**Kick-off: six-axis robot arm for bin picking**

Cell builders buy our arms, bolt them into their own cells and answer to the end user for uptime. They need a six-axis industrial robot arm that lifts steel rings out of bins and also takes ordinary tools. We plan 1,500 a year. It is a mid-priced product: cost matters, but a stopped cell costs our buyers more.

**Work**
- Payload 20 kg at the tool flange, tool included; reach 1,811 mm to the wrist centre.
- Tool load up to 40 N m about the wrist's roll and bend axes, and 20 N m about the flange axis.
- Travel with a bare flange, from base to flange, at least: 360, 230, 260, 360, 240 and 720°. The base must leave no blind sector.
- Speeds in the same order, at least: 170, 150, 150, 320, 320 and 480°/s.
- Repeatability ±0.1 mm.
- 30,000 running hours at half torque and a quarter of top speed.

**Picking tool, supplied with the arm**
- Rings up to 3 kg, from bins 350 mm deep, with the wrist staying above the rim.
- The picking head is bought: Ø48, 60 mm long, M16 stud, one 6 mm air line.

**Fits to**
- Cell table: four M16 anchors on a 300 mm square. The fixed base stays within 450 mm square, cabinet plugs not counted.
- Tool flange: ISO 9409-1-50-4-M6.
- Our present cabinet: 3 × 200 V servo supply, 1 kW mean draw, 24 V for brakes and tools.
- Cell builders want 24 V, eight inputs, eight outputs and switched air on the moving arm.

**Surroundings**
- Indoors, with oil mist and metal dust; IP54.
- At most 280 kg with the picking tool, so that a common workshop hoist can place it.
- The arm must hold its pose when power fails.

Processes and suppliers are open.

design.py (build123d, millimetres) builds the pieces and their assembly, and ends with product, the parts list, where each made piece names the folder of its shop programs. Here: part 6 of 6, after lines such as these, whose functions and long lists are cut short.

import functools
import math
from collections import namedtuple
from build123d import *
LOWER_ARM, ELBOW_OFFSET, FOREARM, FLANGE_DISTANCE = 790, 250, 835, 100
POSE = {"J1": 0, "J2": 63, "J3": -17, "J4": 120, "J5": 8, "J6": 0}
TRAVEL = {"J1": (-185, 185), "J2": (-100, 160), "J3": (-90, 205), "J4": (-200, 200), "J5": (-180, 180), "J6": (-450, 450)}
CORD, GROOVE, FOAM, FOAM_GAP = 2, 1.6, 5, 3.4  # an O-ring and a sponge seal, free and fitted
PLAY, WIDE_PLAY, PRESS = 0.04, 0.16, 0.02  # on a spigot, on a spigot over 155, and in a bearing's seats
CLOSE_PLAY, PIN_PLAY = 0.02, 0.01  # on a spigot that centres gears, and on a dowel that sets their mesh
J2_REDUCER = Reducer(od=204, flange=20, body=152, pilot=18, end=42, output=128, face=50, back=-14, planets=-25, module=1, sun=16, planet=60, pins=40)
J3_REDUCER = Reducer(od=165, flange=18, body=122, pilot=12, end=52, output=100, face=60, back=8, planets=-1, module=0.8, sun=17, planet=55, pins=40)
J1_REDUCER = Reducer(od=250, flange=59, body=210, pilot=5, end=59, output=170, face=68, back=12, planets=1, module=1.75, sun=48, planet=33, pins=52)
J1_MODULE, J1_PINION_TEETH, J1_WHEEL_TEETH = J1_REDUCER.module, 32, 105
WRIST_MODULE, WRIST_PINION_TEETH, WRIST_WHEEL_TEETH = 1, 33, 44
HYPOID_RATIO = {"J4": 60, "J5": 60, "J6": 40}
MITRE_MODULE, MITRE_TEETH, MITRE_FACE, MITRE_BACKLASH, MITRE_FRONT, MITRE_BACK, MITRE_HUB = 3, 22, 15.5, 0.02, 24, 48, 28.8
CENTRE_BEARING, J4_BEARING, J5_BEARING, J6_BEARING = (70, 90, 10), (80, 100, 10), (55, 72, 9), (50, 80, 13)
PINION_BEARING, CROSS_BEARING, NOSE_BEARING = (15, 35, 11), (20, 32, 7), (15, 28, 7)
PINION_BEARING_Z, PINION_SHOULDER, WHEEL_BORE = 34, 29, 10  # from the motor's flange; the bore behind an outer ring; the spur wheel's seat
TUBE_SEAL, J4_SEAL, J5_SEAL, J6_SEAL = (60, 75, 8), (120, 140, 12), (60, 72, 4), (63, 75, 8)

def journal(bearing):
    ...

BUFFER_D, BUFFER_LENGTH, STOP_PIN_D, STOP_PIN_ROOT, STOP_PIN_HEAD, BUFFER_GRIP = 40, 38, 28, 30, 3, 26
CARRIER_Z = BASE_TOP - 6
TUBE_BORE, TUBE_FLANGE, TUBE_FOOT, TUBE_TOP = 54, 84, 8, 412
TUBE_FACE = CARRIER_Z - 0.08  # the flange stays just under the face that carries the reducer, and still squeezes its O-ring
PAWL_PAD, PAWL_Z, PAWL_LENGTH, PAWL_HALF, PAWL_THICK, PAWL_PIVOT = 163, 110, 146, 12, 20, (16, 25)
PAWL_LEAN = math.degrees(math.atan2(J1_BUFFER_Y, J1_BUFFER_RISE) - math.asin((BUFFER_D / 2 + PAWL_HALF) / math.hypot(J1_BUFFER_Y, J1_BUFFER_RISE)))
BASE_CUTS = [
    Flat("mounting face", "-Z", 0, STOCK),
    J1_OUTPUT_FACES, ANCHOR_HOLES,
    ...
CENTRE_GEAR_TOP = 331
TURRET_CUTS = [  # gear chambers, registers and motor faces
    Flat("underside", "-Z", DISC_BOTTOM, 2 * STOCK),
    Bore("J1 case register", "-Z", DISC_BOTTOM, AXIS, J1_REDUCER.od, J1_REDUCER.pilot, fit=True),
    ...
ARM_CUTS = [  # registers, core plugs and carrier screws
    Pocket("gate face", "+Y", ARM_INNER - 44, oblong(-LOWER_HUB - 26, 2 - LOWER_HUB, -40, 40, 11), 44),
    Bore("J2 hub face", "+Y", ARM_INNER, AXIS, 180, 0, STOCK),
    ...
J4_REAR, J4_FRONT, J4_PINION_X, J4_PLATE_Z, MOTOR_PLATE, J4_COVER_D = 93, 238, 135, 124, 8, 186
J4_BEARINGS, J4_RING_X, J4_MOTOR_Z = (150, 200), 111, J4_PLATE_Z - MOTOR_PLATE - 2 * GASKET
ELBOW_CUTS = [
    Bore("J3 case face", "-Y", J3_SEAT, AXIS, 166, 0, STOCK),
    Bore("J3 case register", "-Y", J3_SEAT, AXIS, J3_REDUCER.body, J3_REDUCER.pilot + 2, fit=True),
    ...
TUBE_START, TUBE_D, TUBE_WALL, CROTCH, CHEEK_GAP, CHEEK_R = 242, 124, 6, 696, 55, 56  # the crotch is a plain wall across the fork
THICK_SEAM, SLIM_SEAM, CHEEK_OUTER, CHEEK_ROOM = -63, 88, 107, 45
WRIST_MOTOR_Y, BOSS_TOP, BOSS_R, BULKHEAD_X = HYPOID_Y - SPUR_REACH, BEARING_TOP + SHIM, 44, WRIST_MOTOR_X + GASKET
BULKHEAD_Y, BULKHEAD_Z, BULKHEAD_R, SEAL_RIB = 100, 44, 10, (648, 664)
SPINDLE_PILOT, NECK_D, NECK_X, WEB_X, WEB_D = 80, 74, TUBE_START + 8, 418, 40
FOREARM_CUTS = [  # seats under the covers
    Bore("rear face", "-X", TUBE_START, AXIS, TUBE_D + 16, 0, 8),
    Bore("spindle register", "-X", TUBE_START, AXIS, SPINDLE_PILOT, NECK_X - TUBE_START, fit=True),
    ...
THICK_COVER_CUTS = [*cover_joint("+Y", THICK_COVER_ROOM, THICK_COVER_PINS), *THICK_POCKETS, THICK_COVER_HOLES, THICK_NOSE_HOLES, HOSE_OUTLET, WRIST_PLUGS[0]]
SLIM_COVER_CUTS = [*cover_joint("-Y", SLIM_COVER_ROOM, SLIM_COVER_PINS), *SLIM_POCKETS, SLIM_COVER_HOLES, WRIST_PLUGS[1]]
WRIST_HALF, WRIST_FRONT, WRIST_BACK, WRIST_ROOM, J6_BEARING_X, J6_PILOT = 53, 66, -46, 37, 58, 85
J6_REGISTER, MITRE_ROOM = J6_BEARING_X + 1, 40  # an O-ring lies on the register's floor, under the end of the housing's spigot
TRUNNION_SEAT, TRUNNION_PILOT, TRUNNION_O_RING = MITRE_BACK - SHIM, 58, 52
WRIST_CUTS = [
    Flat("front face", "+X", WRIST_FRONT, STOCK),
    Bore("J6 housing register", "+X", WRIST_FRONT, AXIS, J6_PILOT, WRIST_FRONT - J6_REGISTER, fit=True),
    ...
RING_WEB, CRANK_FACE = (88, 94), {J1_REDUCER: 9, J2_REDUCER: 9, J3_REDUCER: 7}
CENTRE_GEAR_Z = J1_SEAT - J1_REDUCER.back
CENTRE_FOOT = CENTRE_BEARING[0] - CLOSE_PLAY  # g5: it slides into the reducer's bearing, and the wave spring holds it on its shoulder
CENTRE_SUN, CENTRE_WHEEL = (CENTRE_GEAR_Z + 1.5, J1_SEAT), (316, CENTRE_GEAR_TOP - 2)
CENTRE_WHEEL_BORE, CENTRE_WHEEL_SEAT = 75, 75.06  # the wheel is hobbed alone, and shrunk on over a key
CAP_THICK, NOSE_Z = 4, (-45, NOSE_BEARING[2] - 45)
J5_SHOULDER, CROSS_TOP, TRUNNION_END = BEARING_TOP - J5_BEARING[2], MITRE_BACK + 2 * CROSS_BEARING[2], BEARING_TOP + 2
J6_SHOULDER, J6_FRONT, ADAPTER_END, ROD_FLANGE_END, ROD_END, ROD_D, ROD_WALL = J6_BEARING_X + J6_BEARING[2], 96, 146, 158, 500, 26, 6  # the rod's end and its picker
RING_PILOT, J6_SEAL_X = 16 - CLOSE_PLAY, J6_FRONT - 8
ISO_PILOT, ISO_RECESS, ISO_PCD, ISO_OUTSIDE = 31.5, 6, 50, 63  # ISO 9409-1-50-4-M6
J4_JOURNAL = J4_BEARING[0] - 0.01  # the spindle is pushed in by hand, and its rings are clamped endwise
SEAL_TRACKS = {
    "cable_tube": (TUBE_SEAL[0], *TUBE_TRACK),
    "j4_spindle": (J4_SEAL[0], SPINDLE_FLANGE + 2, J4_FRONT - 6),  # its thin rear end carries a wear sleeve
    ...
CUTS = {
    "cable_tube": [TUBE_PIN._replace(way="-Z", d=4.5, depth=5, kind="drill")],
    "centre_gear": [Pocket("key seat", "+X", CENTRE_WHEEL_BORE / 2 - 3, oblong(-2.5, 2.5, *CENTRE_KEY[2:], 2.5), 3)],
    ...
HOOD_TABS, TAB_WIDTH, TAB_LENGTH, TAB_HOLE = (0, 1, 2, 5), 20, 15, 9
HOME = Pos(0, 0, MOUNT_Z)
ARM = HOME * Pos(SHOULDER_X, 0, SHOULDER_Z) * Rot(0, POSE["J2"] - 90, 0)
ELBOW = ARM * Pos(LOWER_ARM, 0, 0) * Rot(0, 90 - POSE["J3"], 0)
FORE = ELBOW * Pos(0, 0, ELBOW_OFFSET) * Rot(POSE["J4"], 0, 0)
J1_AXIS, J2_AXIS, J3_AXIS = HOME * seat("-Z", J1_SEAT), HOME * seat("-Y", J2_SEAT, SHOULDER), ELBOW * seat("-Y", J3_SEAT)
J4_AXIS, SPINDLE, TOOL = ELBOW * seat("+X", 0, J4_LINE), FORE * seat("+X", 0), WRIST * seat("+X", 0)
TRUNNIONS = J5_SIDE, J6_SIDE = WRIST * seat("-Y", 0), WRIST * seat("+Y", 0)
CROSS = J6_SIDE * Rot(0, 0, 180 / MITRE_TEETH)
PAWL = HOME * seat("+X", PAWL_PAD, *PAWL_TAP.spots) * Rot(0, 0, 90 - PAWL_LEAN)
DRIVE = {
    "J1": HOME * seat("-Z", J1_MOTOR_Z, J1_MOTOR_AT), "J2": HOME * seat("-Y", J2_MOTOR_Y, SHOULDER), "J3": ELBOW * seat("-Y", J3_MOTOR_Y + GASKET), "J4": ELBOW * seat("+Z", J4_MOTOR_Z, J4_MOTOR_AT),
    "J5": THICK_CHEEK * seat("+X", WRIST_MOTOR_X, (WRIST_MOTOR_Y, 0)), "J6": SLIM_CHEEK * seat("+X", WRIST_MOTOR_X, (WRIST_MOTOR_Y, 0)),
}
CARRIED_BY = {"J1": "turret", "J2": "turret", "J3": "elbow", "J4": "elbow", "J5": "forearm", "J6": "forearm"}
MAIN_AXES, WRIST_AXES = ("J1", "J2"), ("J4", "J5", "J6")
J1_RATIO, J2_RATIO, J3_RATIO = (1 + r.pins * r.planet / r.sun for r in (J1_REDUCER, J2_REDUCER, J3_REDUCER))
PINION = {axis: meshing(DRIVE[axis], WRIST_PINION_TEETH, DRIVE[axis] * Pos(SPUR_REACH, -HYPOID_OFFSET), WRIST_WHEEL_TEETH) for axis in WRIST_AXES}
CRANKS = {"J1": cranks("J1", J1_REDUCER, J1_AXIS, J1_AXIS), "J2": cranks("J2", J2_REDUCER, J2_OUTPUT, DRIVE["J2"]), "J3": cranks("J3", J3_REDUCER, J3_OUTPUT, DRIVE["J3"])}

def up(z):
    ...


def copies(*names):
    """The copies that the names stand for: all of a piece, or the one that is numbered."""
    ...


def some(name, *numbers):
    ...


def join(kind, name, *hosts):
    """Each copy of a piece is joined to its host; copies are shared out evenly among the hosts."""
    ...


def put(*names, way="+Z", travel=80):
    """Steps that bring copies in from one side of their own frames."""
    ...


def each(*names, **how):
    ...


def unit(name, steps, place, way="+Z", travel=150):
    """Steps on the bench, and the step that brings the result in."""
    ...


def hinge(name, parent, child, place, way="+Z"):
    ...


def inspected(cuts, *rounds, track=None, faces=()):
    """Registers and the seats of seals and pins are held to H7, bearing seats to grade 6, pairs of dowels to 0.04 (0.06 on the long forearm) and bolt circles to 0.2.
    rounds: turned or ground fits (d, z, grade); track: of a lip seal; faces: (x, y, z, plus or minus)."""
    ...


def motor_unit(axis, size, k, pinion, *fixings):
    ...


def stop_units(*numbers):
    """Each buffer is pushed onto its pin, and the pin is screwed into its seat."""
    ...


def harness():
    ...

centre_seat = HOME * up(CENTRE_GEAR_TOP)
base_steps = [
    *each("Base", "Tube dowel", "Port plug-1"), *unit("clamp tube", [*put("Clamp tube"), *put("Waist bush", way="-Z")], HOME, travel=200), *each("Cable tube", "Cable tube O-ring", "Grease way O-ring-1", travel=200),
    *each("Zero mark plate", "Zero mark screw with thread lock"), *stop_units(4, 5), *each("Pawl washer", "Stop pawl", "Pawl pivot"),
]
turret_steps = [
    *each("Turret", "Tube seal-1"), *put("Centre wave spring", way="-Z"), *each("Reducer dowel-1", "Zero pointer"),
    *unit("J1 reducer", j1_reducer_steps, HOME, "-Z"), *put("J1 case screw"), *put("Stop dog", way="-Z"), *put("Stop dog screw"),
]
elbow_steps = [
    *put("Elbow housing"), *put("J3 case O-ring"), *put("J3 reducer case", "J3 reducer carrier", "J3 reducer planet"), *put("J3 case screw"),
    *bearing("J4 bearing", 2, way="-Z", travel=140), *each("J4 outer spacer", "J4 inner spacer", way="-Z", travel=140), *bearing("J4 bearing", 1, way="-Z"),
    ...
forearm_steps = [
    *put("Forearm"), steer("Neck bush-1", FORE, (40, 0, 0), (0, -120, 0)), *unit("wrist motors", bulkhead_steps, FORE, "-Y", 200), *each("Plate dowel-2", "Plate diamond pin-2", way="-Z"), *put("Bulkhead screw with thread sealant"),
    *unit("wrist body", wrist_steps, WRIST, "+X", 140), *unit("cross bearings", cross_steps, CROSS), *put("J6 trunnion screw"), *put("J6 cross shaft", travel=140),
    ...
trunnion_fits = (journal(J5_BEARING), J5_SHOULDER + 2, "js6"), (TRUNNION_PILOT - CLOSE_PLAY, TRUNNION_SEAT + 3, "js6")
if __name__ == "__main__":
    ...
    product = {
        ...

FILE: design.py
        "joins": [
            *join("press", "Centre bearing inner ring", "Centre gear"), *join("press", "Centre wheel", "Centre gear"),
            *join("press", "Tube seal", "Turret", "J4 cover"), *join("press", "Core plug", "Lower arm"), *join("press", "Clamp tube", "Base"), *join("press", "J4 seal", "Elbow housing"),
            *join("press", "Pinion bearing outer ring", "Elbow housing"), *join("press", "Pinion bearing inner ring", "J4 hypoid pinion"), *join("press", "Needle bearing outer ring", "Pinion block"),
            *join("press", "J5 bearing inner ring", "J5 trunnion", "J6 trunnion"), *join("press", "J5 seal", "Forearm"), *join("press", "Mitre gear", "J6 cross shaft", "Tool flange"),
            *join("press", "Reducer dowel", "Turret", "Lower arm", "Lower arm"), *join("press", "Zero pointer", "Turret"), *join("glue", "Motor cover seal", "Motor cover"), *join("glue", "Wrist sealant", "Forearm"),
            *join("press", "Cross bearing inner ring", "J6 cross shaft"),
            *join("press", "Nose bearing outer ring", "Wrist body"), *join("press", "Nose bearing inner ring", "J6 cross shaft"),
            *join("press", "J6 seal", "J6 housing"), *join("press", "Spindle wear sleeve", "J4 spindle"),
            *(pair for kind in ("dowel", "diamond pin") for pair in join("press", f"Plate {kind}", "Elbow housing", *["Forearm"] * 3) + join("press", f"Block {kind}", "Pinion block")),
            *join("press", "Tool dowel", "Tool flange"), *join("press", "Tube dowel", "Base"),
            *join("press", "Clinch nut", *["Near side plate"] * len(HOOD_TABS), *["Far side plate"] * len(HOOD_TABS), "Cable guard"),
            *join("press", "Waist bush", "Clamp tube"), *join("press", "Elbow bush", "Elbow housing"), *join("press", "Collar bush", "Elbow housing"), *join("press", "Neck bush", "Forearm"),
            *join("snap", "Window edging", "Near side plate"), *join("snap", "Motor cable grommet", "Far side plate"),
            *join("press", "Hose grommet", "Thick cheek cover"),
            *join("weld", "Tool rod", "Rod flange"), *join("tie", "Cable tie", *some("Harness cushion", 1, 2, 3, 4, 5)), *join("tie", "Hood cable tie", "Harness cushion-6"), *join("tie", "Hose tie", "Tool rod"),
            # the plugs slide in and latch, and a pull on their sleeves frees them
            *join("press", "Main motor plug", "Main motor stator"), *join("press", "Elbow motor plug", "Elbow motor stator"),
            *join("press", "Wrist motor plug", "Wrist motor stator-1", "J5 motor stator", "Wrist motor stator-2", *["Connector block"] * 3),
            *join("press", "Encoder plug", "Main motor encoder", "Elbow motor encoder", "Wrist motor encoder-1", "J5 motor encoder", "Wrist motor encoder-2", *["Connector block"] * 4),
            *join("press", "Power trunk plug", "Connector block"), *join("press", "Encoder trunk plug", "Connector block"),
        ],
        "joints": [  # software ends every range, and the brakes hold every axis; buffers stand at or just past the ends of J1, J2 and J3
            hinge("J1", "base", "turret", J1_AXIS, "-Z"),
            hinge("J2", "turret", "arm", J2_AXIS, "-Z"),
            hinge("J3", "arm", "elbow", J3_AXIS),
            hinge("J4", "elbow", "forearm", J4_AXIS * up(J4_BEARINGS[1])),
            hinge("J5", "forearm", "wrist", J5_SIDE),
            hinge("J6", "wrist", "flange", TOOL * up(J6_SHOULDER)),
            {**hinge("stop pawl", "base", "pawl", PAWL * up(PAWL_THICK / 2)), "range": [0, 2 * PAWL_LEAN]},
            hinge("J1 centre gear", "turret", "J1 centre gear", centre_seat),
            hinge("J6 cross shaft", "wrist", "J6 cross shaft", CROSS * up(MITRE_BACK)),
            *(hinge(name, carrier, name, place) for axis, carrier in (("J1", "base"), ("J2", "arm"), ("J3", "arm")) for name, place in CRANKS[axis]),
            *(hinge(f"{a} pinion", CARRIED_BY[a], f"{a} pinion", PINION[a] * up(PINION_BEARING_Z)) for a in WRIST_AXES),
            *(hinge(f"{a} rotor", CARRIED_BY[a], f"{a} rotor", DRIVE[a]) for a in DRIVE),
        ],
        "stops": [
            *({"joint": "J3", "at": end - POSE["J3"], "between": ["Stop buffer-3", "Lower arm-1"]} for end in TRAVEL["J3"]),
            *({"joint": "stop pawl", "at": at, "between": ["Stop pawl-1", f"Stop buffer-{k}"]} for at, k in ((0, 4), (2 * PAWL_LEAN, 5))),
        ],
        "followers": [{"joint": "stop pawl", "between": ["Stop pawl-1", "Stop dog-1"], "pushed": True}],
        "couples": [
            *({"follows": f"{a} crank {k}", "drive": a, "ratio": ratio, "between": [f"{a} reducer planet-{k}", f"{a} reducer {part}-1"], "unit": True}
              for a, ratio, part in (("J1", -J1_REDUCER.pins, "case"), ("J2", J2_REDUCER.pins, "carrier"), ("J3", J3_REDUCER.pins, "case")) for k in (1, 2, 3)),
            {"follows": "J1 centre gear", "drive": "J1", "ratio": -J1_RATIO, "between": ["Centre gear-1", "J1 reducer planet-1"], "planet": True},
            {"follows": "J1 rotor", "drive": "J1 centre gear", "ratio": J1_WHEEL_TEETH / J1_PINION_TEETH, "between": ["J1 pinion-1", "Centre wheel-1"]},
            *({"follows": f"{a} rotor", "drive": a, "ratio": -ratio, "between": [f"{a} pinion-1", f"{a} reducer planet-1"], "planet": True} for a, ratio in (("J2", J2_RATIO), ("J3", J3_RATIO))),
            {"follows": "J6 cross shaft", "drive": "J6", "ratio": -1, "between": ["Mitre gear-1", "Mitre gear-2"]},
            *({"follows": f"{a} pinion", "drive": ring, "ratio": HYPOID_RATIO[a], "between": [f"{a} hypoid pinion-1", f"{a} hypoid ring-1"], "unit": True} for a, ring in zip(WRIST_AXES, ("J4", "J5", "J6 cross shaft"))),
            *({"follows": f"{a} rotor", "drive": f"{a} pinion", "ratio": -WRIST_WHEEL_TEETH / WRIST_PINION_TEETH, "between": [f"Wrist motor pinion-{k}", f"Wrist spur wheel-{k}"]} for k, a in enumerate(WRIST_AXES, 1)),
        ],
        "drives": [  # the lesser of what the motor gives through its gearing (85 % in a cycloidal, 60 to 65 % in a hypoid) and what gears and bearings bear
            {"joint": axis, "by": [f"{size} motor stator-{k}", f"{size} motor rotor-{k}"], "rated": rated, "peak": peak, "speed": speed, "brake": True, **({"with": "J5"} if axis == "J6" else {})}
            for axis, size, k, rated, peak, speed in (("J1", "Main", 1, 970, 2450, 195), ("J2", "Main", 2, 1220, 2870, 162), ("J3", "Elbow", 1, 470, 1170, 180),
                                                      ("J4", "Wrist", 1, 65, 180, 360), ("J5", "J5", 1, 70, 130, 360), ("J6", "Wrist", 2, 36, 70, 550))
        ],
        "tools": [{"on": "Tool flange-1", "at": list((TOOL * up(FLANGE_DISTANCE)).position), "payload_kg": 20}],

        # Rails, all from the controller's cabinet, whose two-channel stop chain cuts the servo power and drops the brakes:
        #   servo power: 3 x 200 V from the six-axis amplifier, which has the fuses and the overload trips, by the power connector and screened flexing cables:
        #     J1, J2: 16 A rated, 48 A peak; poles of 70 A, a cable of 4 x 2.5 + 2 x 0.5 mm2 each, plugs of 70 A
        #     J3: 7.3 A rated, 22 A peak; poles of 40 A, a cable of 4 x 1.5 + 2 x 0.5 mm2, a plug of 30 A
        #     J5: 4 A rated, 12 A peak, and J4, J6: 2.7 A rated, 8 A peak; poles of 16 A, one trunk of 18 x 0.75 mm2, connector block and plugs of 16 A
        #   earth: by the power connector to the panel's stud, by a strap to the base's own screw, and by a core of each power cable to its motor and so to its link;
        #     the lower arm has no motor, and so a lead of its own, and its cable cover is bonded to it by toothed washers
        #   brakes: 24 V DC 3.2 A from the amplifier's brake output, on two cores of each power cable
        #   encoders: 5 V 1.8 A and serial data, by the signal connector; 6 V from the fused battery box keeps their turn counts
        #   tool: 24 V DC 1 A, eight inputs and eight outputs, by the signal connector to the terminal board, and on to the tool socket on the box;
        #     the cable to the board has a nineteenth core, for a ninth output, which works the valve
        # Cables, in order: two sleeves, the sheath between them, and the sleeve in the waist; the wrist's power trunk to the connector block; power to J3; the encoder trunk; tool signals; air to the valve;
        # power with brake, then encoder, for J1 and J2; the encoder of J3; both for J4 to J6; eighteen cores from the board to the tool socket; two cores from the board to the valve; air to the picker;
        # two cores from the battery box to the signal connector; earth to the panel; the earth strap; earth to the lower arm; four cords that close the sleeves.
        "cables": harness(),
        "order": [  # the harness is laid before each bush, tie and cover goes on; grease and oil go in by the ports; shims are peeled after a trial fit
            *base_steps, *unit("turret", turret_steps, HOME, travel=200), *each("J1 carrier screw", "Disc plug screw", *some("Port plug", 2, 3)),
            *motor_unit("J1", "Main", 1, "J1 pinion", "J1 pinion washer", "J1 pinion screw with thread lock", "Main motor O-ring-1"), *put(*some("Main motor screw", 1, 2, 3, 4)),
            *put("J2 case O-ring"), *put("J2 reducer case", "J2 reducer carrier", "J2 reducer planet"), *put("J2 case screw"),
            *motor_unit("J2", "Main", 2, "J2 pinion", "J2 pinion screw with thread lock", "Main motor O-ring-2"), *put(*some("Main motor screw", 5, 6, 7, 8)), *each("Main motor plug", *some("Encoder plug", 1, 2), travel=30),
            *stop_units(1, 2), *unit("lower arm", each("Lower arm", "Core plug", *some("Reducer dowel", 2, 3), *some("Grease way O-ring", 2, 3), *some("Port plug", 4, 5)), ARM, "-Y"), *each("Lower pressure ring", "Lower cap pillar", "J2 carrier screw"),
            *unit("elbow", elbow_steps, ELBOW, "+Y"), *each("Upper pressure ring", "Upper cap pillar", "J3 carrier screw", "Lower hub cap", "Lower cap screw", "Upper hub cap", "Upper cap screw", "Earth terminal-4", "Arm earth screw"),
            *unit("forearm", forearm_steps, FORE, "+X", 200), *each("J4 shim", "J4 preload sleeve", "J4 ring shim", "J4 hypoid ring", way="-Z"), *put("J4 ring screw"), *put("Spindle wear sleeve", way="-Z"), *put("J4 cover gasket", way="-X"),
            *unit("J4 cover", each("J4 cover", "Tube seal-2"), J4_AXIS, "-Z"), *each("J4 cover screw", "Bracket pillar"),
            *unit("valve box", [*put("Box bracket"), *put("Valve box", way="-X", travel=140), *each("Cable gland", "Box vent", "Tool socket"), *each("Gland nut", "Tool socket nut", travel=20)], ELBOW, "-X"),
            *put("Lid pillar", travel=130), *put("Lid pillar nut", travel=20), *put("Terminal board", travel=110), *put("Solenoid valve", way="-X", travel=110), *put("Box tapping screw", travel=110), *each("Lid gasket", "Box lid", way="-X"), *put("Box lid screw"),
            *each("Power trunk plug", "Encoder trunk plug", *some("Wrist motor plug", 5, 6), *some("Encoder plug", 9, 10), travel=20),
            *put("Cover pillar"), *unit("motor cover", each("Motor cover", "Motor cover seal", way="-Y", travel=200), ELBOW, "+Y", 200), *put("Motor cover screw"),
            *unit("cable cover", [*put("Arm cable cover"), *put(*some("Harness cushion", 1, 2, 3, 4, 5), way="+Y"), {"put": [c[0] for c in copies("Cable tie")], "in_place": "tied"}], ARM, "-Y"),
            *each("Cable cover washer", "Cable cover screw"),
            *unit("near side", [*each("Near side plate", *some("Clinch nut", 1, 2, 3, 4), "Window edging", travel=20), *unit("guard", each("Cable guard", "Clinch nut-9", travel=20), HOME, "-Y"),
                                *each("Cable guard screw", "Cable guard nut", "Guard stay screw with thread lock")], HOME, travel=30),
            *unit("far side", each("Far side plate", *some("Clinch nut", 5, 6, 7, 8), "Motor cable grommet", travel=20), HOME, travel=30), *put("Side plate screw with thread lock", travel=30),
            *put("Harness cushion-6", way="+Y", travel=30), {"put": ["Hood cable tie-1"], "in_place": "tied"}, {"put": ["Turret hood-1"], "from": [-0.85, 0, 0.53], "travel": 150}, *put("Hood screw"),
            *unit("connector panel", each("Connector panel", "Air union", "Union nut", "Power connector", "Signal connector", "Connector screw",
                                            "Earth terminal-1", "Earth screw", "Earth terminal-2", "Earth nut") + put("Panel gasket", way="+X"), HOME, "-X"),
            *each("Panel screw", "Earth terminal-3", "Base earth screw", "Battery box", "Encoder backup cell", "Battery cap", "Battery cap screw"),
            *each("Tool adapter", "Tool adapter screw", "Adapter plug screw"), *unit("rod", each("Rod flange", "Tool rod", "Magnet picker"), TOOL), *put("Rod flange screw"),
            {"put": [c[0] for c in copies("Hose tie")], "in_place": "tied"},
        ],
        "show": [
            {"move": {"J2": -38, "J3": 2, "J4": -POSE["J4"], "J5": -58}, "seconds": 1.4},
            {"move": {"J1": 80, "J2": -55, "J3": 25, "J5": -98, "J6": 230}, "seconds": 1.3},
            {"move": {"J2": -28, "J3": 12, "J5": -58}, "seconds": 0.9},
            {"move": {"J1": 0, "J2": -45, "J3": 10, "J4": -60, "J6": -230}, "seconds": 1.5},
            {"move": {"J2": 0, "J3": 0, "J4": 0, "J5": 0, "J6": 0}, "seconds": 1.3},
        ],
        "tolerances": {
            **{name: inspected(cuts) for name, cuts in (("Turret", TURRET_CUTS), ("Lower arm", ARM_CUTS), ("Elbow housing", ELBOW_CUTS), ("Pinion block", CUTS["pinion_block"]), ("J4 motor plate", CUTS["j4_motor_plate"]))},
            "Base": inspected(BASE_CUTS, faces=[(0, 50, CARRIER_Z, 0.02), (0, 37, CARRIER_Z - TUBE_FOOT, 0.02)]),
            **{name: inspected(cuts, faces=[(BULKHEAD_X + 1, y, side * half, 0.05) for side in (-1, 1)]) for name, cuts, y, half in (
                ("Forearm", FOREARM_CUTS, 0, BULKHEAD_Z), ("Motor bulkhead", CUTS["motor_bulkhead"], 0, BULKHEAD_Z - 0.2),
                ("Thick cheek cover", THICK_COVER_CUTS, THICK_SEAM - 10, BULKHEAD_Z), ("Slim cheek cover", SLIM_COVER_CUTS, SLIM_SEAM + 1.5, BULKHEAD_Z))},
            "Wrist body": inspected(WRIST_CUTS, faces=[(WRIST_FRONT, 0, 50, 0.05), (J6_REGISTER, 0, J6_PILOT / 2 - 1, 0.05),
                                                       *((r, side * y, 0, 0.05) for side in (-1, 1) for r, y in ((24.5, TRUNNION_SEAT), ((TRUNNION_O_RING + CORD) / 2, TRUNNION_SEAT - GROOVE)))]),
            "Cable tube": inspected([], (TUBE_FLANGE - PLAY, TUBE_FACE - 4, "js7"), track=SEAL_TRACKS["cable_tube"], faces=[(0, 37, z, 0.02) for z in (TUBE_FACE, CARRIER_Z - TUBE_FOOT)]),
            "Centre gear": inspected([], (CENTRE_WHEEL_SEAT, CENTRE_WHEEL[1], "js6"), (CENTRE_FOOT, CENTRE_GEAR_Z - 4, "js5"), (journal(CENTRE_BEARING), CENTRE_GEAR_TOP + 4, "js5")),
            "Stop pin": inspected([], (STOP_PIN_D - PLAY, -STOP_PIN_ROOT / 2, "js8")),
            "J4 spindle": inspected(CUTS["j4_spindle"], (TUBE_SEAL[0], J4_REAR, "h6"), (J4_JOURNAL, J4_BEARINGS[1], "js6"), (SPINDLE_PILOT - CLOSE_PLAY, TUBE_START + 2, "js6"), track=SEAL_TRACKS["j4_spindle"]),
            "J4 cover": inspected([], (158 - WIDE_PLAY, J4_REAR + 1, "js9"), (TUBE_SEAL[1], J4_REAR - 2, "H8")),
            "J5 trunnion": inspected([], *trunnion_fits, (RING_PILOT, RING_WEB[0] + 2, "js7"), track=SEAL_TRACKS["j5_trunnion"]),
            "J6 trunnion": inspected([], *trunnion_fits, (CROSS_BEARING[1], CROSS_TOP - 4, "H6"), track=SEAL_TRACKS["j6_trunnion"]),
            "J6 cross shaft": inspected([], (journal(CROSS_BEARING), CROSS_TOP - 4, "js6"), (journal(NOSE_BEARING), NOSE_Z[1] - 2, "js6"), (RING_PILOT, RING_WEB[0] + 2, "js7")),
            # the crossed-roller ring slides onto h5 and into H7, and is clamped endwise
            "Tool flange": inspected([], (J6_BEARING[0], J6_SHOULDER - 4, "h5"), (ISO_PILOT, FLANGE_DISTANCE - 3, "H7"), track=SEAL_TRACKS["tool_flange"]),
            "J6 housing": inspected(CUTS["j6_housing"], (J6_BEARING[1], J6_SHOULDER - 4, "H7"), (J6_SEAL[1], J6_SEAL_X - 4, "H8"), (J6_PILOT - CLOSE_PLAY, WRIST_FRONT - 2, "js6"),
                                    faces=[(0, 50, WRIST_FRONT, 0.03), (0, J6_PILOT / 2 - 1, J6_REGISTER + GROOVE, 0.03)]),
            "Tool adapter": inspected([], (ISO_PILOT - PLAY, FLANGE_DISTANCE - 2, "js8"), (ISO_PILOT, ADAPTER_END - 3, "H8")),
            "Rod flange": inspected([], (ISO_PILOT - PLAY, ADAPTER_END - 2, "js8")),
        },
        "stands": False,
        "mounted": ["Base-1"],  # by four M16 anchors, which belong to the cell
        "spec": {"grams": 252000, "volts": 200, "watts": 1000, "ip": 54, "mates": [["Tool flange-1", "PCD 50"]]},  # 250 kg, and 2 kg of tool; mean power
    }
